**Hand-over note: self-adjusting long-nose locking pliers**

I visited a tool distributor who supplies body shops and plant fitters. Their people clamp thin sheet one minute and a bar the next, often with one hand inside a panel. They want pliers that lock at any thickness without being reset. They expect to take 50,000 a year.

**What it must do**
- Lock on anything from shim to 28 mm at the nose, with no resetting between jobs.
- Hold at least 650 N at the nose at the strongest setting, whatever the thickness. The user must be able to turn the grip down to 60 % or less for soft work.
- Reach 45 mm deep. The closed nose must be at most 8 mm high and 6 mm wide at its end.
- Hold rod and small nuts up to 12 mm, and cut soft wire up to 1.6 mm.
- Lock with at most 300 N of hand force and release with at most 60 N. A gloved hand must find the release by feel.
- Last 10,000 lockings, about 20 a working day for two years.

**Where it lives**
- In a tool-roll pocket: at most 220 mm long, 60 mm high and 20 mm thick when shut. At most 320 g.
- Among oily hands, swarf and damp vans. It must not let go by itself. It mates with no other equipment.

**Money and maker**
- Factory cost should stay under 9 euros.
- The maker is a hand-tool works that forges and presses steel. Its milling section is nearly full. Its assemblers can't match parts by hand, but one short setting at final test is acceptable.

The designer's answer:

Directions: x runs to the rear and y up. The pivots are A (moving jaw to frame), B (jaw to moving handle), C (handle to front link), D (between the links), E (rear link to the sliding carrier) and F (release lever).

## Finding the thickness

**1. The rear abutment slides; the user doesn't wind it.** The usual answer is a screw at the end of the handle. Opening 28 mm at the nose, 72.8 mm from A, turns the jaw 22°. That moves B, 32.7 mm from A, by 12.6 mm: about 13 turns of a 1 mm pitch for each change of work. Instead, E sits on a carrier that runs along the fixed handle. A lock spring holds it forward while the jaws close. Once they touch the work, more squeezing drives the carrier back, up to about 15.4 mm.

**2. A wedge holds the carrier, not a ratchet.** The toggle has only about 1 mm of locked stroke to make the grip. A 1 mm tooth pitch could waste all of it, and 0.1 mm teeth would clog with swarf. A wedge stops anywhere.

The carrier's window tapers by 5.5° a side. In it a floating wedge lies between two steel strips, the separators, which hang on a 4 mm pin fixed to the frame. Thrust makes the carrier climb on the strips and clamp the wedge. Each flank slopes tan 5.5° = 0.096. Dry friction on the wedge, taken as 0.2, is above that, so it holds. Lubricated friction on the carrier, taken as 0.07, is below it, so the carrier backs off when the load goes.

## Turning a squeeze into grip

**3. The toggle's geometry sets the stroke.** The wedge seats with the links 13° short of shut, and dead centre comes at 3.7°. With arms B-C of 18.9 mm and C-E of 33.7 mm, C is then 33.7 × sin 9.3° = 5.4 mm off centre. The stroke is 5.4²/2 × (1/18.9 + 1/33.7) = 1.2 mm. C ends 2.2 mm past the line B-E, which gives back 0.2 mm and keeps the tool shut.

**4. The stiffest work sets the strength.** I estimate that the tool gives 0.36 mm per kN with thin work at the nose, and 0.23 with hard work deep in the jaws.
- At the nose: 1.0/0.36 = 2.8 kN of thrust. It acts 28.2 mm from A and the work 69.6 mm, so the grip is about 1,130 N, after a peak of about 1,350 N at dead centre.
- Deep in the jaws: 1.2/0.23 gives about 5,200 N at dead centre. Everything in the thrust path has to carry this.

**5. A small screw sets the force.** D lies 2.5 mm above the line C-E, so thrust bends the two links until the rear one bears on an M4 screw in the front one. The screw acts 9 mm from D and carries 5,200 × 2.5/9 = 1,450 N. Its 225° of turn moves the tip 0.44 mm and shifts dead centre. The thread is left-handed, so clockwise raises the grip.

## Carrying 5,200 N in a slim tool

**6. The frame is a pressed channel with a forged jaw brazed in.** A one-piece forging would need some 15 cm³ milled out for the lock (83 × 14 × 13 mm), which neither the milling section nor the 9 euros allows. The fixed handle is 2 mm C45, 14 mm wide inside and 18 mm outside. A 1.5 mm liner, the track, holds the anchor pin, guides the carrier on two ledges, and doubles the walls with two tongues where the handle is only about 13 mm deep.

**7. The strips and wedge are small but hard.** Each separator is 1.5 × 3 mm and carries at most 2,600 N: 2,600/4.5 = 580 MPa, so it is spring steel. Each flank is pressed with 2,600/(0.096 + 0.07) = 15.7 kN, so the wedge is case-hardened and ground.

**8. The thrust rivets are case-hardened.** A carries up to about 9,600 N when the tool is shut empty. Half of that on its 4.2 mm tenon is 350 MPa of shear. Rivets A to E are 16MnCr5; F, lightly loaded, is plain bolt steel.

## One nose for sheet, rod and wire

**9. The jaws are 42CrMo4 forgings.** The closed end is 6.5 mm high and 4.7 mm wide. Thirty fine teeth fall away from the bite line toward the rear, so the tips meet first. Behind them come a small pocket, a toothed pocket with 7.4 mm between its tooth tips, and a cutter whose 0.3 mm edge meets a 2 mm anvil.

## Letting go

**10. A lever prises the handle back over centre.** Its heel presses on the carrier 16 mm from F, and the hand pulls about 76 mm from F, a gain of 4.7. A PVC sleeve marks the tail by feel. As the toggle opens, a cam on the rear link pushes a tappet, the guide rod and the wedge back 0.8 mm, and the springs open the tool.

## How 50,000 a year are made
- **Jaws:** drop forged, teeth broached, flanks ground. Only the bite, cutter, flanks and holes are machined.
- **Handles, lever, track:** blanked and pressed from one thickness each, with walls open toward the mouth.
- **Front link, carrier, wedge:** metal injection moulded. Their slots and tapers would otherwise be milled; walls stay thin and slots draw on slides.
- **Rear link, tappet, separators:** blanked from plate or strip, so outlines are flat with round corners.
- **Spring seat:** blanked and bent, with an extruded collar.
- **Rivets, jaw pin, rod, screw:** cold headed, with rolled threads on the rod and screw.
- **Springs:** coiled.
- **Bought:** 4 × 15.8 needle roller as anchor pin; DIN 6799 clip.

## Assembly
1. Put track, seat, fixed jaw and jaw pin in the fixed handle. Braze with copper, harden and plate as one frame.
2. On the bench, load the carrier with separators, tappet, wedge and rod. Rivet on the rear link at E.
3. Slide this lock onto the ledges, press in the anchor pin and add the lock spring.
4. Rivet the moving jaw at A and hook on the return spring.
5. Fit screw, spring and clip to the front link, and rivet it at D.
6. Rivet the sleeved lever into the moving handle, then the handle at B and C.
7. Set the rod with a key through the seat, against a load cell. This one setting takes up the tolerances, so no parts are matched.

## Check against the brief

Still missing from the model that follows are changes to the wedge, release lever, jaw tang and the cheeks over it, cutter blade, carrier and the other parts near yield; all of them hold up its release.

| Target | Verdict |
|---|---|
| 220 × 60 × 20 mm | Met as modelled, 200 × 51 × 18 mm; to be checked again with the longer lever and the larger fixed handle |
| 320 g | Met as modelled, 280 g; 40 g are left for the changes |
| Shim to 28 mm, no resetting | Met in geometry: opens about 31 mm |
| Nose 8 × 6 mm, reach 45 mm | Met: 6.5 × 4.7 mm, about 52 mm |
| Rod and nuts to 12 mm; wire to 1.6 mm | They fit; holding and cutting to be tested |
| 650 N at the nose | To be tested; estimated at 750 N or more with the present wedge, and to be worked out again for the flatter one, on which the carrier gives more |
| Turn down to 60 % | To be tested; estimated at 52 % on shim |
| Lock with 300 N | To be tested; estimated at 200 N |
| Release with 60 N | **Missed**: an estimated 40 to 58 N on work of 3 mm or more at the nose, up to 71 N on shim and 110 N on hard work in the pocket. The lever's gain must rise to about 10, for 110 × 4.7/10 = 52 N, by a heel nearer F and a tail up to 20 mm longer; its swing has to be worked out anew |
| Release found by feel in a glove | To be tested; the sleeved tail stands out behind the handle |
| Swarf and damp | To be tested; the dry, blackened lock faces are the likeliest to rust |
| 10,000 lockings | Not shown: by the sums below the braze is overloaded and the carrier runs near yield. Both need the changes named there, and then a life test |
| Never lets go by itself | **Not assured**: oil on the wedge can take friction below 0.096. Its flanks must slope clearly less than the lowest friction measured with oil on them, and the carrier needs a slicker film to go on backing off; both press the flanks harder |
| 9 euros | Not costed; pressed handles, moulded lock parts and the single frame quench serve it |

Weak spots, all still open:
- Grip is uneven: 19 mm work gets about 70 % of the force on shim. That is 0.7 × 1,130 = 790 N against the 650 N asked, to be worked out again for the flatter wedge.
- Wear costs about 4 % of grip per micron on both flanks, and more on flatter ones, so the wedge faces stay unpainted and the rod can be reset. From 750 N to 650 N is 13 %, or about 3 microns. The wear over 10,000 lockings has to be measured, and the buyer asked whether the rod may be reset in service.
- At the strongest setting on hard work, several parts run near yield. The carrier's window corners see an estimated 1,250 MPa against 1,290, and the rear edge of its roof yields slightly on first contact. They need more section, worked out for 10,000 lockings and the flatter wedge; the fixed handle can grow in width and height, inside the 20 × 60 mm allowed.
- The jaw's braze sees an estimated 120 MPa at 750 N on the nose. Shim at full setting, and hard work in the pocket, load it more. It needs a fatigue test. Hard work in the pocket, 30 mm from A, presses with 5,200 × 28.2/30 = 4,900 N at 21 mm from the middle of the braze, against 750 N at 61 mm: 120 × (4,900 × 21)/(750 × 61) = 270 MPa. That is more than soft copper bears, so the cheeks must reach further forward over the jaw.
- Shut empty at the strongest setting, the cutter's 0.3 mm edge takes much of the load and may bruise. The blade needs a wider land, sized for its share.

design.py (build123d, millimetres) builds the pieces and their assembly, and ends with product, the parts list, where each made piece names the folder of its shop programs. Its other words: bodies: what moves as one, the first standing still; joins: how the copies of a body hold; joints: a tree, each at 0 in the pose drawn; after: joints that move first; holds_by: the pair that keeps a setting, or hand, or load; stops: copies that meet at the end of a range; loops: pins that close a linkage; followers: pushed along until they touch; springs: their two ends; order: each copy with the way it comes from, and how far; show: about six seconds of the product at work; stands: false if it is held, hung or bolted down; along: threaded on before the wire is fixed; in_place: wound, tied or threaded where it sits; yearly: how many are made in a year; spec: the ratings, loads, sizes and flows of such a product. Part 1 of 2:

FILE: design.py
"""Self-adjusting long-nose locking pliers. Each piece is drawn in side view: x to the rear, y up, z across the tool."""
from bisect import bisect
from functools import cache
from math import atan2, cos, degrees, hypot, radians, sin, tan

from build123d import *


# Pivots, from the nose and the lowest point of the shut tool
A, B, C = Vector(70, 40.5), Vector(63.5, 8.5), Vector(80.5, 16.7)
D, E, F = Vector(103.5, 25.5), Vector(113, 25.5), Vector(114, 16.3)
NOSE, BITE_ANGLE, TRACK_ANGLE = Vector(0.3, 19.6), 13.3, 3.2
PLAY, SIDE_PLAY, JAW_PLAY, BRAZE_GAP = 0.15, 0.2, 0.1, 0.02  # round a rivet or a slider; beside a pressed wall; at the moving jaw; for copper
FORGE_DRAFT, MOULD_DRAFT = 6, 0.6

# Jaws, from the nose, with x along the bite. Corners are (x, y) or (x, y, radius).
JAW_HALF, NOSE_HALF, WEB_HALF, BAND_HALF, BAND_NOSE_HALF, REACH = 3.25, 1.6, 1.1, 5, 2.3, 51  # half thicknesses, and the length of the nose's taper
TANG_HALF = JAW_HALF + JAW_PLAY - BRAZE_GAP
FIXED_JAW = [(0.2, -0.8), (0.2, 3.3, 1.3), (28, 12.1, 150), (56, 18.2, 3), (58.6, 17.7), (58.6, 14.9), (74.3, 11.4, 1.3), (66.9, 7.9, 5.6),
             (66.9, 0.4, 1.5), (62.5, 0.4, 1.5), (60.5, -1.2, 1.5), (52, -1.2), (46, 2), (34, 0.4)]
MOVING_JAW = [(0.2, 0.8), (0.2, -3.2, 1.3), (20, -9, 150), (47.6, -15, 12), (53.2, -23.2, 8), (53.4, -31.4, 5.4), (64.7, -30.6, 5.4),
              (64.7, -23.5, 6), (69.2, -15.5, 10), (73.4, -6, 6), (80, 1, 5), (77.3, 9.6, 5), (67.4, 9.6, 5.2), (67.4, -0.4, 2),
              (62.5, -0.4, 1.5), (60.5, 1.2, 1.5), (52, 1.2), (46, -2), (34, -0.4)]
JAW_WEB = [(67, -15.9), (76.6, -14.9, 4), (79.7, -8.8, 4), (77.3, -4.2, 3), (85.3, 3.35, 1.5), (75, 8), (70, 0)]
BAND = [(0, -1.2), (0, 2.7), (25.6, 4.9, 2), (30, 7.4, 5), (34.7, 5.8, 3), (42, 8.9, 14), (51.3, 8.2, 5), (51.3, 1.2, 1), (45, 2.2, 8), (34, 0, 8)]
NOSE_TEETH, NOSE_PITCH, NOSE_TOOTH, NOSE_GAP = 30, 0.9, 0.25, 1.15
SMALL_POCKET = [(30.5, 2.4), (33.8, 1.3)]
TOOTH_TIPS, TOOTH = [(35.5, 1.4), (37.2, 1.8), (38.9, 2.4), (40.7, 3.1), (42.5, 3.5), (44.3, 3.7), (46.1, 3.7), (47.9, 3.3), (49.7, 2.6)], 0.8
THROAT, CUTTER_START, CUTTER_END, BITE_END = [(52.6, 2.3), (53.8, 0)], 51.4, 60.5, 64  # blade and anvil meet on the bite line
BLADE, ANVIL = (4, 0.15), (4.7, 1)  # width of the bevel, half of the land
EYE, EYE_D = Vector(75.3, -10.4), 3.6
PANEL, PANEL_ANGLE, PANEL_SIZE = (55.2, -12.6), -5, (12, 4.8, 0.4)
JAW_PIN, JAW_PIN_D = Vector(58.3, 38.4), 2.5

# Handles and lever, from their pivots A, B and F. Rows are (x, height of the back, half width, corner radius).
FRAME_SHEET, SHEET, LEVER_SHEET = 2, 1.5, 1.2  # fixed handle, moving handle, lever
CHEEK_HALF, EAR_HALF = JAW_HALF + JAW_PLAY + FRAME_SHEET, JAW_HALF + JAW_PLAY + SHEET
FRAME_HALF, FRAME_RADIUS, GRIP_HALF, TAIL_HALF, LEVER_HALF = 9, 6, 7, 6, 4.3
FIXED_ROWS = [(-18, 9.7, CHEEK_HALF, 4), (-10, 10.3, CHEEK_HALF, 4), (-2, 10.05, CHEEK_HALF, 4), (4, 9.4, CHEEK_HALF, 4), (9, 8.65, 5.9, 4.2),
              (25, 5.7, 8.5, 5.8), (30, 5.15, FRAME_HALF, FRAME_RADIUS), (40, 4.68, FRAME_HALF, FRAME_RADIUS)]  # the walls flare straight from rivet to track
FIXED_CHANNEL = (FIXED_ROWS, 25, 1, 333, TRACK_ANGLE, 64)  # rows, sections through them, side of the back; behind the rows it curves on by radius and angle, then runs straight
FIXED_SIDE = [(-17.2, 12), (-10.7, -15.7, 10.5), (25, -7.7, 12), (29.5, -7.9, 7), (33.5, -10, 4), (38.5, -9.8, 4), (42, -8, 2),
              (112.7, -4.1, 3), (119.1, 3.3, 9), (117.8, 12)]
FIXED_PANEL = [(22.8, 8), (27, -1.7, 10), (48, -1.1, 100), (125, 3), (125, 12)]
MOVING_ROWS = [(-8, -9.2, EAR_HALF, 3), (0, -9, EAR_HALF, 3), (4.5, -6, EAR_HALF, 3), (9.5, -4.2, GRIP_HALF, 5), (26, -3.1, GRIP_HALF, 5),
               (34, -1.3, GRIP_HALF, 5), (48, 1.1, TAIL_HALF, 5), (66, 2, TAIL_HALF, 5)]
MOVING_CHANNEL = (MOVING_ROWS, 30, -1, 245, -11.4, 8)
MOVING_SIDE = [(-9.1, 2.1, 5.6), (14.7, 13.1, 6), (27, 12.6, 60), (54.8, 10.3, 1), (54.8, 14.9), (58.5, 16.47), (60.2, 9.5, 1), (88, 8.4, 120),
               (114, 1.3, 5), (117.3, -3.2), (117.3, -8), (14, -8), (5.2, -3, 1), (-1.4, -9.2, 5.6)]
MOVING_PANEL = [(47, -2), (49, 2.6, 3), (68, 3.7, 150), (90, 2.6, 150), (114.5, -1.7, 1), (114, -6)]
FORK_DEPTH = 7
PANEL_DEPTH = 0.15  # a step round each grip panel, where a groove would lock in the die
DIMPLE, DIMPLE_PITCH = (2.5, 0.32), 5.15  # radius of the ball and depth
FIXED_DIMPLES, MOVING_DIMPLES = [(31.8, 15, 5.6), (34.4, 14, 8.15)], [(54, 11, 3.2)]  # first x, count, distance from the middle
DENTS, DENT_RADIUS, DENT_DEPTH = [(-7.6, 9.2), (66.8, 11.2)], 2.4, 0.3  # middle and top, from E along the channel; here track and seat are pinched and tacked for the furnace
LEVER_BACK, LEVER_RADIUS = [(-7, -4.05), (38.5, -4.05, 220), (67, -9.6, 50), (84, -15.95)], 3.3
LEVER_SIDE = [(2.1, -6), (-5.8, 1.9, 0.6), (-2, 3, 3), (3, 3, 3), (6, 1.7, 3), (17.2, 1.6, 0.6), (15.9, 6.5, 0.6), (13.4, 6.3, 0.8), (12.1, 10.4, 0.5), (18, 12.9, 0.5),
              (20.5, 8.3, 8), (30, 2.3, 20), (48, -0.7, 80), (60, -4.1, 40), (81.1, -12.2, 1), (79.3, -17), (60, -12)]
HEEL_CREASE, HEEL_ANGLE, HEEL_JOG = (16, 5.6), 17, 0.8
GRIP_AT, GRIP_ANGLE, GRIP_MOUTH = Vector(64.7, -7), -20.5, [(-2.3, 1.5), (3.4, -1.4)]
GRIP_ROWS = [(-4, 5.4, 2.7), (-0.5, 5.4, 2.8), (3, 5.4, 2.9), (6.5, 5.4, 2.75), (10, 5.5, 2.9), (14, 5.5, 2.95), (17.5, 5.5, 2.9),
             (19.8, 5.1, 2.5), (21.3, 4.2, 1.6), (21.9, 3.2, 0.6)]  # x, half width, half height
GRIP_ROUND, BURR = 0.9, 0.1  # corner radius over half height; room for the lever's cut edges
GRIP_KEY, GRIP_KEY_D = GRIP_AT + Vector(11, -1).rotate(Axis.Z, GRIP_ANGLE), 2.5  # a hole in the lever's back that the grip flows through

# Links, from D and from E
LINK_HALF, BLADE_HALF, FORK_HALF, LINK_BOSS, BEAK = 1.5, 2, 3.7, 3.8, 2.47
FRONT_BLADE = [(-24.2, -5.9), (-21.8, -12.3), (-5, -5.4), (-5, 1)]
FORK_CENTRE, FORK_RADIUS = Vector(-2.8, -1), 4
FORK_SLOT = [(-6, 6), (-6, 2.25), (-3.9, 2.2), (-3.9, -3.9, 2), (5, -4.1)]
SCREW_TIP, SCREW_ANGLE, LUG_FROM, LUG_LENGTH = Vector(7.4, -6.8), 21, 5, 5
LUG_ROOT, FORK_CORNER = 1.5, 0.5  # radii where the screw bends the lug off the fork, and in the slot
FIELD, FIELD_ANGLE, FIELD_SIZE = (-4.3, -1.4), 20, (2.6, 3.4, 0.2)  # sunk in each cheek of the fork
SCREW_D, SCREW_PITCH, SCREW_LENGTH, KNOB_D, KNOB_LENGTH = 4, 0.7, 15.5, 7, 3.5  # ISO M4, left-handed, so that clockwise bends the knee and raises the grip
SCREW_TURN, POINT_D, POINT_LENGTH = (-180, 45), 3.1, 5.5  # from the lightest grip to the strongest, where the clip meets the lug
CLIP_GROOVE, CLIP_SLOT, CLIP_D, CLIP_THICK = 2.3, 0.64, 6, 0.6  # DIN 6799
CLIP_AT = LUG_FROM - SCREW_PITCH * SCREW_TURN[1] / 360
CAM_THROW, CAM_ANGLE, CAM_RADIUS, CAM_FLANKS = 7, 12, 1.5, (-54, 62)  # its nose, and the ways its flanks face; it lifts 0.07 a degree as the wedge seats

# Wedge lock, from E, with x along the channel. It is sized for 5,200 N of thrust in the links, the most that the screw's stop allows at dead centre.
# The carrier's lubricated walls (friction taken as 0.07) climb on two pinned separators and clamp the dry wedge (0.2) between them.
# Each flank slopes 0.096, so the wedge stays put under load and the carrier backs off when the load goes; if it sticks, the cam drives it off.
CEILING, INSIDE_HALF, OVERTRAVEL, WEDGE_ANGLE = 17.3, FRAME_HALF - FRAME_SHEET, 2.2, 11  # the overtravel covers the toggle's stroke and the pivots' play on the thinnest work
JAM = 13  # the rod is set to let the wedge seat at this toggle angle; at the screw's stop the nose then holds 750 N or more on any work
CARRIER_HALF, CARRIER_FRONT, CARRIER_REAR, CARRIER_BOSS, CARRIER_SLOPE = INSIDE_HALF - SIDE_PLAY, -0.5, 16.7, 3.9, 20
WINDOW_FLOOR, WINDOW_ROOF, WINDOW_CORNER, FLOOR_END, FLOOR_CORNER, HEEL_POCKET, HEEL_ROOF = 10, 15, 1, 13, 2.5, 14, 5
GROOVE_DEPTH, GROOVE_CORNER, GROOVE_LEAD = 2, 0.8, (1.5, 10)  # from the channel's wall; the lead-in's length and angle keep the ledges' load off the front edge
WINDOW_MIDDLE, WINDOW_HIGH = (WINDOW_FLOOR + WINDOW_ROOF) / 2, WINDOW_ROOF - WINDOW_FLOOR
TUNNEL_FRONT, TUNNEL_FLOOR, LINK_ROOF, TAPPET_ANGLE, TAPPET_NOSE = 8.9, 2.4, 8.8, 45, 7
WEDGE_TIP_HALF, WEDGE_LEAD, WEDGE_LUG, WEDGE_LUG_HALF, WEDGE_REAR, WEDGE_BOSS = 2.1, (1, 0.6), 15.3, 3.5, 17.2, (5.2, 3)
SEPARATOR_SHEET, SEPARATOR_LENGTH, SEPARATOR_EYE, SEPARATOR_NECK = 1.5, 34.2, 4.7, (50, 2)  # the neck's angle and radius
SEPARATOR_NOSE, SEPARATOR_BEVEL = 5.7, 0.45  # ahead of the pin; ground off its inner face, so that the two noses clear on the thickest work
SEPARATOR_ACROSS, SEPARATOR_HALF = SEPARATOR_SHEET / cos(radians(WEDGE_ANGLE / 2)), WINDOW_HIGH / 2 - WINDOW_CORNER
ANCHOR, ANCHOR_D, ANCHOR_LENGTH = Vector(-7.7, WINDOW_MIDDLE), 4, 15.8  # an ISO 3096 needle roller
ANCHOR_FITS = {"track": 3.98, "separator": 4.03, "handle": 4.3}  # pressed; sliding; the way in through the far wall
TRACK_SHEET, TRACK_FRONT, TRACK_REAR, TRACK_GAP = 1.5, -13.9, CARRIER_FRONT - OVERTRAVEL, (-12.3, 3.6)  # the gap in its roof clears the separators
LEDGE_UNDER, LEDGE_TOP, LEDGE_END, FINGER = 7.1, 8.8, 16.5, (-16.9, -15.3)
TONGUE_END, TONGUE_UNDER, TONGUE_TOP = -31, 8.3, 13.2  # two tongues of the track double the handle's walls between the jaw rivet and the track
ROD_HEIGHT, ROD_TIP, ROD_END, ROD_NOSE_D, ROD_THREAD, ROD_NECK, ROD_D = 7.5, 13, 41, 2.3, (3, 15.3, 22), 2.68, 4.6  # ISO M3 with a nylon patch, set 1 either way
ROD_SOCKET, KEY_HOLE_D = (2.5, 2.5), 3.6  # for an ISO 2936 key of 2.5, through the seat
SEAT_SHEET, SEAT_BEND, SEAT_FRONT, SEAT_FOOT, SEAT_TOP, COLLAR = 1.2, 1, 60.4, 3.9, 13, 1.2
SEAT_WING = [(62.6, SEAT_FOOT), (62.6, 2.2, 0.6), (64.7, 2.2, 0.6), (64.7, 4), (66.9, 4.6, 1.5), (67.1, 7.3, 0.5), (69, 7.3, 0.6), (69, SEAT_TOP, 0.6)]

# Springs: wire, outside diameter, active coils, free length
LOCK_SPRING = (0.9, 7.4, 16, 50.5)
SCREW_SPRING = (0.6, 5.6, 4, 8)
RETURN_SPRING, HOOK_LENGTHS = (0.55, 4.4, 15.25, 17.1), (4.9, 3.6)

# Rivets: hole, hole for the tenon, head diameter, head height, half of the grip, sheet on the tenon (0: a plain rivet with flat heads), play
RIVETS = {"Jaw rivet": (5, 4.3, 6.5, 1.6, CHEEK_HALF, FRAME_SHEET, JAW_PLAY), "Handle rivet": (5, 4.3, 6.5, 1.6, EAR_HALF, SHEET, PLAY),
          "Toggle rivet": (4.5, 3.8, 6.5, 1.6, GRIP_HALF, SHEET, PLAY), "Lever rivet": (3.2, 2.6, 4.6, 1.2, TAIL_HALF, SHEET, PLAY),
          "Knee rivet": (3.8, 3.8, 4.6, 1, FORK_HALF, 0, PLAY), "Carrier rivet": (4.1, 4.1, 5.8, 1.2, CARRIER_HALF, 0, PLAY)}
THRUST_RIVETS = ("Jaw rivet", "Handle rivet", "Toggle rivet", "Knee rivet", "Carrier rivet")  # case hardened


def polar(length, angle):
    return Vector(length * cos(radians(angle)), length * sin(radians(angle)))


def on_jaw(point):
    return (point - NOSE).rotate(Axis.Z, -BITE_ANGLE)


def on_track(x, y):
    return E + Vector(x, y).rotate(Axis.Z, TRACK_ANGLE)


def wedge_half(x):
    return WEDGE_TIP_HALF + (x - CARRIER_FRONT) * tan(radians(WEDGE_ANGLE / 2))


def rounded(corners, close=True):
    """A wire through corners, rounded where they have a radius."""
    points, edges = [Vector(c[0], c[1]) for c in corners], []
    ends = [(p, p) for p in points]
    for k, corner in enumerate(corners):
        if len(corner) > 2:
            back, on = (points[k - 1] - points[k]).normalized(), (points[(k + 1) % len(points)] - points[k]).normalized()
            run = corner[2] / tan(radians(back.get_angle(on) / 2))
            ends[k] = points[k] + back * run, points[k] + on * run
            edges.append(Edge.make_tangent_arc(ends[k][0], -back, ends[k][1]))
    gaps = [(ends[k - 1][1], ends[k][0]) for k in range(not close, len(points))]
    return Wire(edges + [Edge.make_line(a, b) for a, b in gaps if (a - b).length > 1e-6])


def prism(corners, half, draft=0):
    """An outline carried to both sides of the middle plane."""
    with BuildPart() as part:
        with BuildSketch():
            add(Face(rounded(corners)))
        extrude(amount=half, taper=draft)
        mirror(about=Plane.XY)
    return part.part


def upright(corners):
    """An outline in plan, (x, z), carried up and down."""
    return Rot(90, 0, 0) * prism(corners, 30)


def tapered(plan, angle=0):
    """A block whose half thickness follows plan, (x, half), along a direction."""
    with BuildPart() as part:
        with BuildSketch(Plane.XZ):
            Polygon(*[(x, -half) for x, half in plan], *plan[::-1], align=None)
        extrude(amount=80, both=True)
    return Rot(0, 0, angle) * part.part


def slot(corners, half, angle):
    """A slot behind an open outline. It widens in the direction in which its core is drawn."""
    way = polar(1, angle)
    start = min(Vector(c[:2]).dot(way) for c in corners)
    mouth = [tuple(Vector(c[:2]) + way * 50)[:2] for c in (corners[-1], corners[0])]
    return prism(corners + mouth, 2 * half) & tapered([(start - 1, half), (start + 79, half + 80 * tan(radians(MOULD_DRAFT)))], angle)


def rivet_holes(name, at):
    """The shank passes the near wall; the shoulder bears on the far one."""
    hole, tenon_hole, _, _, half, *_ = RIVETS[name]
    return Pos(at) * (Pos(0, 0, half) * Cylinder(hole / 2, 2 * half, mode=Mode.PRIVATE) + Cylinder(tenon_hole / 2, 3 * half, mode=Mode.PRIVATE))


# ---- Jaws
def forged(corners, plan, edge):
    """A drafted slab with rounded edges, whose flanks follow plan."""
    with BuildPart() as part:
        add(prism(corners, max(half for _, half in plan) + 0.1, FORGE_DRAFT))
        add(tapered(plan), mode=Mode.INTERSECT)
        flanks = [f for f in part.faces() if abs(f.normal_at().Z) > 0.9]
        rims = [e for f in flanks for e in f.edges()]
        fillet([e for e in rims if rims.count(e) == 1], edge)
    return part.part


def bite(side):
    """What the broach takes from the upper (1) or lower (-1) jaw: nose serrations, two pockets and the throat."""
    run = NOSE_TEETH * NOSE_PITCH
    nose = [(k * NOSE_PITCH / 2, NOSE_GAP * k / 2 / NOSE_TEETH + NOSE_TOOTH * (k % 2)) for k in range(2 * NOSE_TEETH + 1)]
    tips = SMALL_POCKET[-1:] + TOOTH_TIPS
    teeth = [p for a, b in zip(tips, tips[1:]) for p in (a, ((a[0] + b[0]) / 2, (a[1] + b[1]) / 2 + TOOTH))] + tips[-1:]
    with BuildSketch() as sketch:
        with BuildLine():
            Polyline((BITE_END, 0), (BITE_END, -3), (-1, -3), (-1, 0), *nose)
            ThreePointArc((run, NOSE_GAP), *SMALL_POCKET)
            Polyline(*teeth)
            ThreePointArc(tips[-1], *THROAT)
            Line(THROAT[-1], (BITE_END, 0))
        make_face()
    return sketch.face() if side > 0 else sketch.face().mirror(Plane.XZ)


def bevels(side, width, land):
    """The two hollows that leave a blade or an anvil behind the throat."""
    slope = (JAW_HALF - land) / width
    with BuildPart() as part:
        with BuildSketch(Plane.YZ.offset(CUTTER_START)):
            Polygon((0, land), (side * (width + 1), JAW_HALF + slope), (-side * 2, JAW_HALF + slope), (-side * 2, land), align=None)
        extrude(amount=CUTTER_END - CUTTER_START)
        mirror(about=Plane.XY)
    return part.part


@cache
def jaw_forging(side, stock=0):
    """The nose tapers from flat flanks, which are forged with stock and ground to fit between the cheeks."""
    half = JAW_HALF + stock
    body = [(-1, NOSE_HALF), (REACH * (half - NOSE_HALF) / (JAW_HALF - NOSE_HALF) - 1, half), (90, half)]
    with BuildPart() as part:
        add(forged(FIXED_JAW if side > 0 else MOVING_JAW, body, 0.8))
        add(forged([(x, side * y, *r) for x, y, *r in BAND], [(-1, BAND_NOSE_HALF), (REACH + 1, BAND_HALF)], 0.4))
        if side < 0:
            add(forged(JAW_WEB, [(60, WEB_HALF), (90, WEB_HALF)], 0.6))
            for flank in 1, -1:
                with BuildSketch(Plane.XY.offset(flank * half)):
                    with Locations(PANEL):
                        RectangleRounded(*PANEL_SIZE[:2], 0.5, rotation=PANEL_ANGLE)
                extrude(amount=-flank * (PANEL_SIZE[2] + stock), taper=30, mode=Mode.SUBTRACT)
    return part.part


def make_fixed_jaw():
    with BuildPart() as part:
        add(jaw_forging(1, TANG_HALF - JAW_HALF))
        extrude(bite(1), amount=2 * BAND_HALF, both=True, mode=Mode.SUBTRACT)
        add(bevels(1, *ANVIL), mode=Mode.SUBTRACT)
        with Locations(on_jaw(JAW_PIN)):
            Hole(JAW_PIN_D / 2)
    return part.part


def make_moving_jaw():
    with BuildPart() as part:
        add(jaw_forging(-1))
        extrude(bite(-1), amount=2 * BAND_HALF, both=True, mode=Mode.SUBTRACT)
        add(bevels(-1, *BLADE), mode=Mode.SUBTRACT)
        with Locations(on_jaw(A), on_jaw(B)):
            Hole(RIVETS["Jaw rivet"][0] / 2)
        with Locations(EYE):
            Hole(EYE_D / 2)
    return part.part


# ---- Pressed channels: side is 1 where the back is uppermost, -1 where it lies below
def row_at(rows, x):
    """Back, half width and radius at x, on curves through the rows that never overshoot them and end level."""
    rates = [[(v - u) / (b[0] - a[0]) for u, v in zip(a, b)] for a, b in zip(rows, rows[1:])]
    slopes = [rates[0], *([2 * p * q / (p + q) if p * q > 0 else 0 for p, q in zip(a, b)] for a, b in zip(rates, rates[1:])), [0] * 4]
    k = min(max(bisect([r[0] for r in rows], x) - 1, 0), len(rows) - 2)
    h = rows[k + 1][0] - rows[k][0]
    t = (x - rows[k][0]) / h
    return [(1 + 2 * t) * (1 - t) ** 2 * a + t * (1 - t) ** 2 * h * p + t * t * (3 - 2 * t) * b + t * t * (t - 1) * h * q
            for a, b, p, q in zip(rows[k], rows[k + 1], slopes[k], slopes[k + 1])][1:]


def section(x, back, half, radius, mouth):
    return Plane.ZY.offset(-x) * rounded([(-half, mouth), (-half, back, radius), (half, back, radius), (half, mouth)])

def channel(shape, depth=0):
    """The solid that lies depth under the outer skin of a handle; it runs out through the open side."""
    rows, count, side, bend, angle, straight = shape
    (first, *_), (last, level, *_), sections = rows[0], rows[-1], []
    for k in range(count + 1):
        x = first + (last - first) * k / count
        (back, half, radius), ahead = row_at(rows, x), row_at(rows, x + 0.01)
        back, half = back - side * depth * hypot(1, (ahead[0] - back) * 100), half - depth * hypot(1, (ahead[1] - half) * 100)
        sections.append(section(x, back, half, radius - depth, -side * (30 + depth)))
    with BuildLine() as path:
        arc = JernArc((last, level), (1, 0), bend, angle)
        PolarLine(arc @ 1, straight, angle)
    return Solid.make_loft(sections) + Solid.sweep(Face(sections[-1]), path.wire())

def gripped(shape, panel, dimples):
    """A channel's outer solid, with its sunk grip panel and rows of dimples."""
    floor, side, (ball, depth) = channel(shape, PANEL_DEPTH), shape[2], DIMPLE
    rays = [Axis((first + k * DIMPLE_PITCH, side * 30, across), (0, -side, 0)) for first, count, across in dimples for k in range(count)]
    centres = [point + out * (ball - depth) for point, out in (floor.find_intersection_points(ray)[0] for ray in rays)]
    with BuildPart() as part:
        add(channel(shape))
        add(prism(panel, 10) - floor, mode=Mode.SUBTRACT)
        with Locations(*[(c.X, c.Y, flank * c.Z) for c in centres for flank in (1, -1)]):
            Sphere(ball, mode=Mode.SUBTRACT)
    return part.part


def make_fixed_handle():
    flute = Rot(90, 0, 0) * turned([(0, 0), (DENT_RADIUS, 0, DENT_RADIUS), (DENT_RADIUS, 8), (0, 8)])
    with BuildPart() as part:
        add(gripped(FIXED_CHANNEL, FIXED_PANEL, FIXED_DIMPLES))
        add(channel(FIXED_CHANNEL, FRAME_SHEET), mode=Mode.SUBTRACT)
        add(prism(FIXED_SIDE, 10), mode=Mode.INTERSECT)
        add(rivet_holes("Jaw rivet", (0, 0)), mode=Mode.SUBTRACT)
        with Locations(JAW_PIN - A):
            Hole(JAW_PIN_D / 2)
        with Locations(Pos(E - A) * Rot(0, 0, TRACK_ANGLE)):
            with Locations((ANCHOR.X, ANCHOR.Y, -FRAME_HALF)):
                Cylinder(ANCHOR_FITS["handle"] / 2, FRAME_HALF, mode=Mode.SUBTRACT)
            with Locations(*[(x, top, flank * (FRAME_HALF + DENT_RADIUS - DENT_DEPTH)) for x, top in DENTS for flank in (1, -1)]):
                add(flute, mode=Mode.SUBTRACT)
    return part.part


def make_moving_handle():
    with BuildPart() as part:
        add(gripped(MOVING_CHANNEL, MOVING_PANEL, MOVING_DIMPLES))
        add(channel(MOVING_CHANNEL, SHEET), mode=Mode.SUBTRACT)
        add(prism(MOVING_SIDE, 10), mode=Mode.INTERSECT)
        Box(2 * FORK_DEPTH, 30, 2 * (EAR_HALF - SHEET) + 0.04, mode=Mode.SUBTRACT)
        for name, pivot in ("Handle rivet", B), ("Toggle rivet", C), ("Lever rivet", F):
            add(rivet_holes(name, pivot - B), mode=Mode.SUBTRACT)
    return part.part


def lever_form(depth=0):
    """The lever's channel, with its walls joggled outward at the heel."""
    half, rise = LEVER_HALF - depth, depth * 0.35
    joggle = tapered([(rise - 1, half - HEEL_JOG), (rise + 1, half + HEEL_JOG), (12 + depth, half + HEEL_JOG)], 90)
    heel = Pos(HEEL_CREASE) * Rot(0, 0, HEEL_ANGLE) * joggle & prism([(9 + depth, 0), (30 - depth, 0), (30 - depth, 30), (9 + depth, 30)], 10)
    start = section(LEVER_BACK[0][0], LEVER_BACK[0][1] + depth, half, LEVER_RADIUS - depth, 30 + depth)
    return Solid.sweep(Face(start), rounded(LEVER_BACK, close=False)) + heel


def grip_key(d):
    return Pos(GRIP_KEY) * Rot(0, 0, GRIP_ANGLE) * Rot(90, 0, 0) * Cylinder(d / 2, 10, mode=Mode.PRIVATE)


def make_release_lever():
    with BuildPart() as part:
        add(lever_form())
        add(lever_form(LEVER_SHEET), mode=Mode.SUBTRACT)
        add(prism(LEVER_SIDE, 10), mode=Mode.INTERSECT)
        Hole(RIVETS["Lever rivet"][0] / 2)
        add(grip_key(GRIP_KEY_D), mode=Mode.SUBTRACT)
    return part.part


def grip_mouth():
    """What lies ahead of the slanted mouth, up to the lever's edge."""
    upper, lower = GRIP_MOUTH
    return prism([(-10, upper[1]), upper, lower, (lower[0], -10), (-10, -10)], 10)


def grip_form():
    with BuildPart() as part:
        for x, half, high in GRIP_ROWS:
            with BuildSketch(Plane.ZY.offset(-x)):
                RectangleRounded(2 * half, 2 * high, GRIP_ROUND * high)
        loft()
        split(bisect_by=Plane.YZ.offset(GRIP_MOUTH[0][0]))
        add(grip_mouth() - on_grip(lever_form(LEVER_SHEET)), mode=Mode.SUBTRACT)
    return part.part


def on_grip(shape):
    return Rot(0, 0, -GRIP_ANGLE) * Pos(-GRIP_AT) * shape


def lever_tail():
    with BuildPart() as part:
        add(on_grip(lever_form() - lever_form(LEVER_SHEET) - grip_key(GRIP_KEY_D - 2 * BURR)))
        add(Pos(BURR, BURR) * on_grip(prism(LEVER_SIDE, 10)), mode=Mode.INTERSECT)
    return part.part


def make_lever_grip():
    with BuildPart() as part:
        add(grip_form())
        add(lever_tail(), mode=Mode.SUBTRACT)
    return part.part


# ---- Toggle links
def along_screw(distance, across=0):
    """From D: a point so far ahead of the screw's tip, and so far above its axis."""
    return SCREW_TIP + Vector(-distance, across).rotate(Axis.Z, SCREW_ANGLE)


@cache
def front_link_body():
    near, far = LUG_FROM, LUG_FROM + LUG_LENGTH
    lug = [(*tuple(along_screw(d, a))[:2], 0.8) for d, a in ((near, 7), (far, 7), (far, -3.5), (near, -3.5))]
    with BuildPart() as part:
        with BuildSketch():
            with Locations(FORK_CENTRE / 2):
                SlotCenterToCenter(FORK_CENTRE.length, 2 * FORK_RADIUS, rotation=degrees(atan2(FORK_CENTRE.Y, FORK_CENTRE.X)))
            add(Face(rounded(lug)))
            offset(amount=LUG_ROOT)
            offset(amount=-LUG_ROOT)
        extrude(amount=FORK_HALF, taper=MOULD_DRAFT)
        fillet(part.faces().sort_by(Axis.Z)[-1].edges(), 0.5)
        with BuildSketch(Plane.XY.offset(FORK_HALF)):
            with Locations(FIELD):
                RectangleRounded(*FIELD_SIZE[:2], 0.4, rotation=FIELD_ANGLE)
        extrude(amount=-FIELD_SIZE[2], taper=30, mode=Mode.SUBTRACT)
        with BuildSketch():
            with Locations(C - D):
                Circle(LINK_BOSS)
        extrude(amount=GRIP_HALF - SHEET - SIDE_PLAY, taper=MOULD_DRAFT)
        mirror(about=Plane.XY)
        add(prism(FRONT_BLADE, BLADE_HALF, MOULD_DRAFT))
    return part.part


def fork_slot():
    core = slot(FORK_SLOT, LINK_HALF + PLAY, 0)
    return core.fillet(FORK_CORNER, core.edges().filter_by(GeomType.LINE, reverse=True))


def make_front_link():
    with BuildPart() as part:
        add(front_link_body())
        add(fork_slot(), mode=Mode.SUBTRACT)
        Hole(RIVETS["Knee rivet"][0] / 2)
        with Locations(C - D):
            Hole(RIVETS["Toggle rivet"][0] / 2)
        with Locations(Plane(along_screw(LUG_FROM - 1), z_dir=polar(1, SCREW_ANGLE))):
            Hole(SCREW_D / 2, LUG_LENGTH + 2)
    return part.part


def rear_link_outline():
    """Beak, hub round D, heel for the screw, and the cam that lifts the tappet."""
    heel, (under, over) = [tuple(D - E + along_screw(0, a))[:2] for a in (3.4, -1.6)], CAM_FLANKS
    nose = polar(CAM_THROW, CAM_ANGLE) + polar(CAM_RADIUS / cos(radians(over - under) / 2), (under + over) / 2)
    cam = [(p.X, p.Y, r) for p, r in ((nose + polar(6.6, under - 90), 3), (nose, CAM_RADIUS), (nose + polar(11.5, over + 90), 5))]
    return [(-14.9, 3.6, 0.4), (-14.9, BEAK, 0.4), (-13, BEAK, 0.4), (-13, -4.4, 3.4), (-5.5, -1.8, 3), (*heel[0], 1), (*heel[1], 0.6), (0, -6.8, 2), *cam, (-8, 4.9, 10)]


def make_rear_link():
    with BuildPart() as part:
        add(prism(rear_link_outline(), LINK_HALF))
        Hole(RIVETS["Carrier rivet"][0] / 2)
        with Locations(D - E):
            Hole(RIVETS["Knee rivet"][0] / 2)
    return part.part


# ---- Wedge lock
def under_ceiling(gap):
    """The inside of the straight channel, less a gap."""
    return Solid.extrude(Face(section(-20, CEILING - gap, INSIDE_HALF - gap, FRAME_RADIUS - FRAME_SHEET - gap, -10 - gap)), (50, 0, 0))


def carrier_slots():
    """Drawn to the rear: the tapered window, the tappet's tunnel, and room for the lock spring and the lever's heel. Drawn downward: the link's slot."""
    front = CARRIER_FRONT - 1
    with BuildPart() as rear:
        for x in front, CARRIER_REAR + 20:
            with BuildSketch(Plane.ZY.offset(-x)):
                with Locations((0, WINDOW_MIDDLE)):
                    Rectangle(2 * (wedge_half(x) + SEPARATOR_ACROSS), WINDOW_HIGH + 2 * (x - front) * tan(radians(MOULD_DRAFT)))
        loft(ruled=True)
        fillet(rear.edges().group_by(Axis.X)[1], WINDOW_CORNER)
        add(slot([(TUNNEL_FRONT, LINK_ROOF), (TUNNEL_FRONT, TUNNEL_FLOOR)], LINK_HALF + PLAY, 0))
        room = slot([(FLOOR_END, WINDOW_MIDDLE), (FLOOR_END, 0)], LOCK_SPRING[1] / 2 + 2 * PLAY, 0)
        add(room.fillet(FLOOR_CORNER, room.edges().filter_by(Axis.Y).group_by(Axis.X)[0]))  # the window's floor ties the walls, and ends in radii
        add(slot([(HEEL_POCKET, HEEL_ROOF), (HEEL_POCKET, -1)], LEVER_HALF + HEEL_JOG + 2 * SIDE_PLAY, 0))  # so that the heel bears near its pivot
    return rear.part, slot([(TUNNEL_FRONT, LINK_ROOF), (-CARRIER_BOSS - 1, LINK_ROOF)], LINK_HALF + PLAY, -90)


@cache
def carrier_body():
    """Its head runs between the channel's back and the track's ledges, which lie in the grooves."""
    slope, top = radians(CARRIER_SLOPE), CEILING + 1
    under = [(x, x * tan(slope) - CARRIER_BOSS / cos(slope)) for x in (-CARRIER_BOSS, CARRIER_REAR)]
    corners = [(*under[0], CARRIER_BOSS), (*under[1], 0.4), (CARRIER_REAR, top), (CARRIER_FRONT, top), (CARRIER_FRONT, 6.8, 0.8), (-CARRIER_BOSS, 1.3, CARRIER_BOSS - 0.5)]
    with BuildPart() as part:
        add(prism(corners, CARRIER_HALF + 1, MOULD_DRAFT))
        add(Pos(0, SIDE_PLAY - PLAY) * under_ceiling(SIDE_PLAY), mode=Mode.INTERSECT)
        with BuildSketch(Plane.ZY.offset(-CARRIER_FRONT - GROOVE_LEAD[0])) as grooves:
            with Locations(*[(flank * INSIDE_HALF, (LEDGE_UNDER + LEDGE_TOP) / 2) for flank in (1, -1)]):
                RectangleRounded(2 * GROOVE_DEPTH, LEDGE_TOP - LEDGE_UNDER + 2 * SIDE_PLAY, GROOVE_CORNER)
        extrude(amount=20, both=True, mode=Mode.SUBTRACT)
        extrude(grooves.sketch, amount=2 * GROOVE_LEAD[0], dir=polar(1, 180 - GROOVE_LEAD[1]), mode=Mode.SUBTRACT)
    return part.part


def make_carrier():
    with BuildPart() as part:
        add(carrier_body())
        add(carrier_slots(), mode=Mode.SUBTRACT)
        Hole(RIVETS["Carrier rivet"][0] / 2)
    return part.part


def tappet_outline():
    """Its slanted face touches the cam, and its back the rod, as the wedge seats."""
    way, foot = polar(1, TAPPET_ANGLE), TUNNEL_FLOOR + PLAY
    reach = polar(CAM_THROW, CAM_ANGLE + JAM - TRACK_ANGLE).dot(way) + CAM_RADIUS
    nose, toe = ((reach - y * way.Y) / way.X for y in (TAPPET_NOSE, foot))
    return [(x, y, 0.6) for x, y in ((nose, TAPPET_NOSE), (toe, foot), (ROD_TIP, foot), (ROD_TIP, LINK_ROOF), (nose, LINK_ROOF))]


def make_tappet():
    with BuildPart() as part:
        add(prism(tappet_outline(), LINK_HALF))
    return part.part


def track_form(depth=0):
    """The solid that lies depth under the track's outer skin. Its roof is straight, and its walls follow the handle's into the flare."""
    gap, sections = BRAZE_GAP + depth, []
    for x in range(TONGUE_END - 2, 0, 2):
        along = (on_track(x, (TONGUE_UNDER + TONGUE_TOP) / 2) - A).X
        (_, half, radius), ahead = row_at(FIXED_ROWS, along), row_at(FIXED_ROWS, along + 0.01)
        sections.append(section(x, CEILING - gap, half - (FRAME_SHEET + gap) * hypot(1, (ahead[1] - half) * 100), radius - FRAME_SHEET - gap, -10 - gap))
        if half == FRAME_HALF:
            return Solid.make_loft(sections) + Solid.extrude(Face(sections[-1]), (40, 0, 0))


def make_track():
    """A liner that holds the anchor pin, with two ledges behind it, and two tongues and a finger for the return spring ahead."""
    top, (front, rear), (gap, gap_half) = CEILING + 1, FINGER, TRACK_GAP
    tongue = [(TRACK_FRONT, TONGUE_TOP, 1), (TONGUE_END, TONGUE_TOP, 2), (TONGUE_END, TONGUE_UNDER, 2), (TRACK_FRONT, TONGUE_UNDER, 6), (TRACK_FRONT + 3.5, LEDGE_UNDER, 4)]
    side = [(TRACK_FRONT, top), *tongue, (LEDGE_END, LEDGE_UNDER, 0.5), (LEDGE_END, LEDGE_TOP, 0.5), (TRACK_REAR, LEDGE_TOP, 0.3), (TRACK_REAR, top)]
    finger = [(gap, -2.8), (front, -2.8, 0.8), (front, 2.6, 0.8), (rear + 0.5, 2.6, 0.5), (rear, 0, 2), (rear, -1, 0.5), (TRACK_FRONT, -1, 0.5), (TRACK_FRONT, 0), (gap, 0)]
    with BuildPart() as part:
        add(prism(side, FRAME_HALF) + upright(finger))
        add(track_form(), mode=Mode.INTERSECT)
        add(track_form(TRACK_SHEET), mode=Mode.SUBTRACT)
        add(upright([(gap, -gap_half, 0.8), (gap, gap_half, 0.8), (0, gap_half), (0, -gap_half)]), mode=Mode.SUBTRACT)
        with Locations(ANCHOR):
            Hole(ANCHOR_FITS["track"] / 2)
    return part.part


def make_anchor_pin():
    return turned([(0, 0), (ANCHOR_D / 2, 0, 0.2), (ANCHOR_D / 2, ANCHOR_LENGTH, 0.2), (0, ANCHOR_LENGTH)])


def separator_outline():
    eye, (angle, radius) = SEPARATOR_EYE, SEPARATOR_NECK
    shoulder = eye * tan(radians(angle / 2))
    half = [(-SEPARATOR_NOSE, eye, eye), (shoulder, eye, eye), (shoulder + (eye - SEPARATOR_HALF) / tan(radians(angle)), SEPARATOR_HALF, radius), (SEPARATOR_LENGTH, SEPARATOR_HALF, 0.8)]
    return half + [(x, -y, r) for x, y, r in half[::-1]]


def make_separator():  # its eye is reamed askew, to lie square on the pin, and its nose is ground to match
    with BuildPart() as part:
        add(prism(separator_outline(), SEPARATOR_SHEET / 2))
        split(bisect_by=Plane((-SEPARATOR_NOSE, 0, SEPARATOR_BEVEL - SEPARATOR_SHEET / 2)).rotated((0, WEDGE_ANGLE / 2, 0)))
        Cylinder(ANCHOR_FITS["separator"] / 2, 4, rotation=(0, WEDGE_ANGLE / 2, 0), mode=Mode.SUBTRACT)
    return part.part


def wedge_body(stock=0):
    """A taper with a lead-in, and a lug with a boss that carries the rod and centres the spring."""
    under, top, (lead, lead_depth), (boss, boss_length) = WINDOW_FLOOR + PLAY, WINDOW_ROOF - PLAY, WEDGE_LEAD, WEDGE_BOSS
    flank, foot = [(x, wedge_half(x) + stock) for x in (CARRIER_FRONT + lead, WEDGE_REAR)], ROD_HEIGHT - boss / 2 - 0.2
    with BuildPart() as part:
        add(prism([(CARRIER_FRONT, top, 0.5), (CARRIER_FRONT, under, 0.5), (WEDGE_REAR, under), (WEDGE_REAR, top, 0.5)], INSIDE_HALF, MOULD_DRAFT))
        add(tapered([(CARRIER_FRONT, WEDGE_TIP_HALF - lead_depth), *flank]), mode=Mode.INTERSECT)
        add(prism([(WEDGE_LUG, WINDOW_MIDDLE), (WEDGE_LUG, foot, 0.5), (WEDGE_REAR, foot, 0.5), (WEDGE_REAR, WINDOW_MIDDLE)], WEDGE_LUG_HALF, MOULD_DRAFT))
        with BuildSketch(Plane.YZ.offset(WEDGE_REAR + boss_length)):
            with Locations((ROD_HEIGHT, 0)):
                Circle(boss / 2)
        extrude(amount=-boss_length - 1)
    return part.part


def make_floating_wedge():
    with BuildPart() as part:
        add(wedge_body())
        with Locations(Plane((WEDGE_LUG, ROD_HEIGHT, 0), z_dir=(-1, 0, 0))):
            Hole(ROD_THREAD[0] / 2, WEDGE_REAR + WEDGE_BOSS[1] - WEDGE_LUG + 1)
    return part.part


def turned(profile):
    """A round piece from its (radius, z) corners."""
    with BuildPart() as part:
        with BuildSketch(Plane.XZ):
            add(Face(rounded(profile)))
        revolve(axis=Axis.Z)
    return part.part


def rod_profile(thread_d=ROD_THREAD[0]):
    nose, (start, end), length = ROD_NOSE_D / 2, (x - ROD_TIP for x in ROD_THREAD[1:]), ROD_END - ROD_TIP
    return [(0, 0), (nose, 0, 0.2), (nose, start - 0.3), (thread_d / 2, start), (thread_d / 2, end), (ROD_NECK / 2, end + 0.3), (ROD_D / 2, end + 2.3), (ROD_D / 2, length, 0.4), (0, length)]


def make_guide_rod():
    with BuildPart() as part:
        add(turned(rod_profile()))
        with BuildSketch(Plane.XY.offset(ROD_END - ROD_TIP)):
            RegularPolygon(ROD_SOCKET[0] / 2, 6, major_radius=False)
        extrude(amount=-ROD_SOCKET[1], mode=Mode.SUBTRACT)
    return part.part

def make_spring_seat():
    """A bent U whose web has a collar for the spring, and whose wings lie on the channel's walls."""
    with BuildPart() as part:
        add(prism([(SEAT_FRONT, SEAT_TOP), (SEAT_FRONT, SEAT_FOOT), *SEAT_WING], FRAME_HALF))
        for depth, mode in (0, Mode.INTERSECT), (SEAT_SHEET, Mode.SUBTRACT):
            half, radius = INSIDE_HALF - BRAZE_GAP - depth, SEAT_BEND + SEAT_SHEET - depth
            add(upright([(SEAT_FRONT + depth, -half, radius), (SEAT_FRONT + depth, half, radius), (80, half), (80, -half)]), mode=mode)
        with Locations(Plane((SEAT_FRONT, ROD_HEIGHT, 0), z_dir=(-1, 0, 0))):
            Cylinder((KEY_HOLE_D + SEAT_SHEET) / 2, 2 * COLLAR)
            Hole(KEY_HOLE_D / 2)
    return part.part


# ---- Screw, rivets, pin and springs
def screw_profile(shank=SCREW_D):
    r, point, top = shank / 2, POINT_D / 2, SCREW_LENGTH + KNOB_LENGTH
    return [(0, 0), (point, 0, 0.4), (point, POINT_LENGTH - 0.3), (r, POINT_LENGTH), (r, SCREW_LENGTH, 0.2), (KNOB_D / 2, SCREW_LENGTH, 0.4), (KNOB_D / 2, top, 0.4), (0, top)]


def make_pressure_screw():  # knurled head
    with BuildPart() as part:
        add(turned(screw_profile()))
        with BuildSketch(Plane.XY.offset(CLIP_AT)):
            Circle(POINT_D)
            Circle(CLIP_GROOVE / 2, mode=Mode.SUBTRACT)
        extrude(amount=-CLIP_SLOT, mode=Mode.SUBTRACT)
    return part.part


def make_screw_clip():
    with BuildPart() as part:
        with BuildSketch():
            Circle(CLIP_D / 2)
            Circle(CLIP_GROOVE / 2, mode=Mode.SUBTRACT)
            Rectangle(0.84 * CLIP_GROOVE, CLIP_D, align=(Align.CENTER, Align.MAX), mode=Mode.SUBTRACT)
        extrude(amount=CLIP_THICK)
    return part.part


def rivet_profile(name):
    """As set, the first head on +z."""
    hole, tenon_hole, head, high, half, sheet, play = RIVETS[name]
    shank, tenon, r = (hole - play) / 2, (tenon_hole - play) / 2, head / 2
    if sheet:
        crown = (r * r + high * high) / (2 * high)
        dome = [(0, half + high), (crown * high / r, half + high, crown), (r, half)]
    else:
        dome = [(0, half + high), (r, half + high, 0.4), (r, half)]
    shoulder = [(shank, sheet - half), (tenon, sheet - half)] if sheet else []
    return [*dome, (shank, half), *shoulder, (tenon, -half), *[(c[0], -c[1], *c[2:]) for c in dome[::-1]]]


def make_rivet(name):
    return turned(rivet_profile(name))


def pin_profile():
    r = JAW_PIN_D / 2 - 0.025
    return [(0, CHEEK_HALF), (r, CHEEK_HALF, 0.7), (r, -CHEEK_HALF, 0.7), (0, -CHEEK_HALF)]


def make_jaw_pin():
    return turned(pin_profile())


def make_spring(sizes, length):
    wire, outer = sizes[:2]
    return turned([(outer / 2 - wire, 0), (outer / 2, 0), (outer / 2, length), (outer / 2 - wire, length)])


LOCK_LENGTH, SCREW_SPRING_LENGTH = SEAT_FRONT - WEDGE_REAR, SCREW_LENGTH - LUG_FROM - LUG_LENGTH
JAW_EYE, FRAME_EYE = NOSE + EYE.rotate(Axis.Z, BITE_ANGLE), on_track(FINGER[1], CEILING)
RETURN_WAY, HOOK_SAG = (FRAME_EYE - JAW_EYE).normalized(), 0.75
JAW_HOOK, FRAME_HOOK = JAW_EYE + RETURN_WAY * (EYE_D / 2 - HOOK_SAG), FRAME_EYE + RETURN_WAY * HOOK_SAG / 2
RETURN_LENGTH = (FRAME_HOOK - JAW_HOOK).length


def make_return_spring():
    (wire, outer, *_), (first, last) = RETURN_SPRING, HOOK_LENGTHS
    r = (outer - wire) / 2
    with BuildPart() as part:
        add(Pos(0, 0, first) * make_spring(RETURN_SPRING, RETURN_LENGTH - first - last))
        for plane, length in (Plane.XZ, first), (Plane((0, 0, RETURN_LENGTH), x_dir=(0, 1, 0), z_dir=(-1, 0, 0)), last):
            with BuildLine(plane) as hook:
                leg = Line((r, length + wire), (r, r + 0.05))
                JernArc(leg @ 1, leg % 1, r, -190)
            with BuildSketch(Plane(hook.line @ 0, z_dir=hook.line % 0)):
                Circle(wire / 2 - 0.01)
            sweep()
    return part.part


def world(point):
    return [point.X, 0, point.Y]


def placed(point, angle=0):
    """Stands a side view up in the product."""
    return Pos(*world(point)) * Rot(90, 0, angle)


def pointing(point, way):
    """Lays a round piece along a direction of the side view."""
    return Plane(world(point), x_dir=(0, 1, 0), z_dir=world(way)).location


TRACK_WAY, SCREW_WAY = polar(1, TRACK_ANGLE), polar(1, SCREW_ANGLE)
SEPARATORS = [placed(on_track(ANCHOR.X, ANCHOR.Y), TRACK_ANGLE) * Rot(flip, 0, 0) * Pos(0, 0, wedge_half(ANCHOR.X) + SEPARATOR_ACROSS / 2) * Rot(0, -WEDGE_ANGLE / 2, 0)
              for flip in (0, 180)]

if __name__ == "__main__":
    separator = make_separator()
    assembly = Compound(children=[
        placed(A) * make_fixed_handle(),  # Fixed handle-1
        placed(NOSE, BITE_ANGLE) * make_fixed_jaw(),  # Fixed jaw-1
        placed(JAW_PIN) * make_jaw_pin(),  # Jaw pin-1
        placed(E, TRACK_ANGLE) * make_spring_seat(),  # Spring seat-1
        placed(E, TRACK_ANGLE) * make_track(),  # Track-1
        placed(NOSE, BITE_ANGLE) * make_moving_jaw(),  # Moving jaw-1
        placed(B) * make_moving_handle(),  # Moving handle-1
        placed(F) * make_release_lever(),  # Release lever-1
        placed(F + GRIP_AT, GRIP_ANGLE) * make_lever_grip(),  # Lever grip-1
        placed(D) * make_front_link(),  # Front link-1
        placed(E) * make_rear_link(),  # Rear link-1
        placed(E, TRACK_ANGLE) * make_carrier(),  # Carrier-1
        placed(E, TRACK_ANGLE) * make_floating_wedge(),  # Floating wedge-1
        placed(E, TRACK_ANGLE) * make_tappet(),  # Tappet-1
        placed(on_track(ANCHOR.X, ANCHOR.Y)) * Pos(0, 0, PLAY / 3 - FRAME_HALF) * make_anchor_pin(),  # Anchor pin-1
        *[place * separator for place in SEPARATORS],  # Separator
        pointing(on_track(ROD_TIP, ROD_HEIGHT), TRACK_WAY) * make_guide_rod(),  # Guide rod-1
        pointing(on_track(WEDGE_REAR, ROD_HEIGHT), TRACK_WAY) * make_spring(LOCK_SPRING, LOCK_LENGTH),  # Lock spring-1
        pointing(D + SCREW_TIP, -SCREW_WAY) * make_pressure_screw(),  # Pressure screw-1
        pointing(D + along_screw(CLIP_AT - CLIP_THICK), -SCREW_WAY) * make_screw_clip(),  # Screw clip-1
        pointing(D + along_screw(LUG_FROM + LUG_LENGTH), -SCREW_WAY) * make_spring(SCREW_SPRING, SCREW_SPRING_LENGTH),  # Screw spring-1
        pointing(JAW_HOOK, RETURN_WAY) * make_return_spring(),  # Return spring-1
        placed(A) * make_rivet("Jaw rivet"),  # Jaw rivet-1
        placed(B) * make_rivet("Handle rivet"),  # Handle rivet-1
        placed(C) * make_rivet("Toggle rivet"),  # Toggle rivet-1
        placed(D) * make_rivet("Knee rivet"),  # Knee rivet-1
        placed(E) * make_rivet("Carrier rivet"),  # Carrier rivet-1
        placed(F) * make_rivet("Lever rivet"),  # Lever rivet-1
    ])

ACROSS = [0, -1, 0]
JAW_OPEN, TOGGLE_OPEN, LEVER_LIFT, KNEE_BEND, WEDGE_LIFT = 25.1, 38.8, 45, (-2.6, 0.5), 0.9
SIZING, TRAVEL, DEAD_CENTRE = 17.1, 12.05, 0.22  # a toggle angle at which the wedge is free; the carrier's run there; its run with shut jaws at dead centre
TRACK_UP, SCREW_UP = polar(1, TRACK_ANGLE + 90), polar(1, SCREW_ANGLE + 90)
PIECES = {
    **{name: ("alloy steel 42CrMo4", "nickel") for name in ("Fixed jaw", "Moving jaw")},
    **{name: ("steel C45", "nickel") for name in ("Fixed handle", "Track", "Moving handle", "Release lever")},
    "Spring seat": ("steel DC01", "nickel"), "Lever grip": ("PVC", "black plastic"),
    **{name: ("alloy steel 42CrMo4", "blackened steel") for name in ("Front link", "Carrier")},
    **{name: ("steel C45", "blackened steel") for name in ("Rear link", "Tappet")},
    "Floating wedge": ("case-hardening steel 16MnCr5", "blackened steel"),
    "Guide rod": ("bolt steel 23MnB4", "blackened steel"), "Pressure screw": ("bolt steel 23MnB4", "zinc steel"),
    **{name: ("spring steel", "blackened steel") for name in ("Separator", "Lock spring", "Screw spring", "Return spring")},
    **{name: ("bolt steel 23MnB4", "nickel") for name in ("Jaw pin", "Lever rivet")},
    **{name: ("case-hardening steel 16MnCr5", "nickel") for name in THRUST_RIVETS}}
pieces = {name: {"folder": name.lower().replace(" ", "_"), "material": material, "finish": finish} for name, (material, finish) in PIECES.items()}
pieces["Anchor pin"] = {"bought": "needle roller 4 x 15.8, flat ends, ISO 3096", "material": "hardened steel, 60 HRC", "finish": "ground steel", "grams": 1.6}
pieces["Screw clip"] = {"bought": "DIN6799 2.3", "flexible": True}
for name in RIVETS:
    pieces[name]["set"] = True
pieces["Guide rod"]["threads"] = [{"male": True, "d": 3, "pitch": 0.5, "from": [0, 0, ROD_THREAD[1] - ROD_TIP], "to": [0, 0, ROD_THREAD[2] - ROD_TIP]}]
pieces["Floating wedge"]["threads"] = [{"male": False, "d": 3, "pitch": 0.5, "from": [WEDGE_LUG, ROD_HEIGHT, 0], "to": [WEDGE_REAR + WEDGE_BOSS[1], ROD_HEIGHT, 0]}]
pieces["Pressure screw"]["threads"] = [{"male": True, "d": SCREW_D, "pitch": SCREW_PITCH, "from": [0, 0, POINT_LENGTH], "to": [0, 0, SCREW_LENGTH - 1.5]}]
pieces["Front link"]["threads"] = [{"male": False, "d": SCREW_D, "pitch": SCREW_PITCH, "from": list(along_screw(LUG_FROM)), "to": list(along_screw(LUG_FROM + LUG_LENGTH))}]

product = {
    "name": "Self-adjusting long-nose locking pliers",
    "yearly": 50000,
    "stands": False,
    "pieces": pieces,
    "bodies": {"frame": ["Fixed handle-1", "Fixed jaw-1", "Jaw pin-1", "Spring seat-1", "Track-1", "Anchor pin-1", "Jaw rivet-1"],
               "jaw": ["Moving jaw-1"],
               "handle": ["Moving handle-1", "Handle rivet-1", "Toggle rivet-1", "Lever rivet-1"],
               "lever": ["Release lever-1", "Lever grip-1"],
               "front link": ["Front link-1", "Knee rivet-1"],
               "screw": ["Pressure screw-1", "Screw clip-1", "Screw spring-1"],
               "rear link": ["Rear link-1"],
               "carrier": ["Carrier-1", "Carrier rivet-1"],
               "tappet": ["Tappet-1"],
               "wedge": ["Floating wedge-1", "Guide rod-1", "Lock spring-1"],
               **{f"separator {k}": [f"Separator-{k}"] for k in (1, 2)}},
    "joins": [*[[piece, "Fixed handle-1", "braze"] for piece in ("Fixed jaw-1", "Track-1", "Spring seat-1")], ["Jaw pin-1", "Fixed jaw-1", "braze"],  # copper, in the furnace
              ["Lever grip-1", "Release lever-1", "overmould"],
              ["Anchor pin-1", "Track-1", "press"], ["Screw clip-1", "Pressure screw-1", "snap"],
              ["Jaw rivet-1", "Fixed handle-1", "stake"], ["Knee rivet-1", "Front link-1", "stake"], ["Carrier rivet-1", "Carrier-1", "stake"],
              *[[rivet, "Moving handle-1", "stake"] for rivet in ("Handle rivet-1", "Toggle rivet-1", "Lever rivet-1")]],
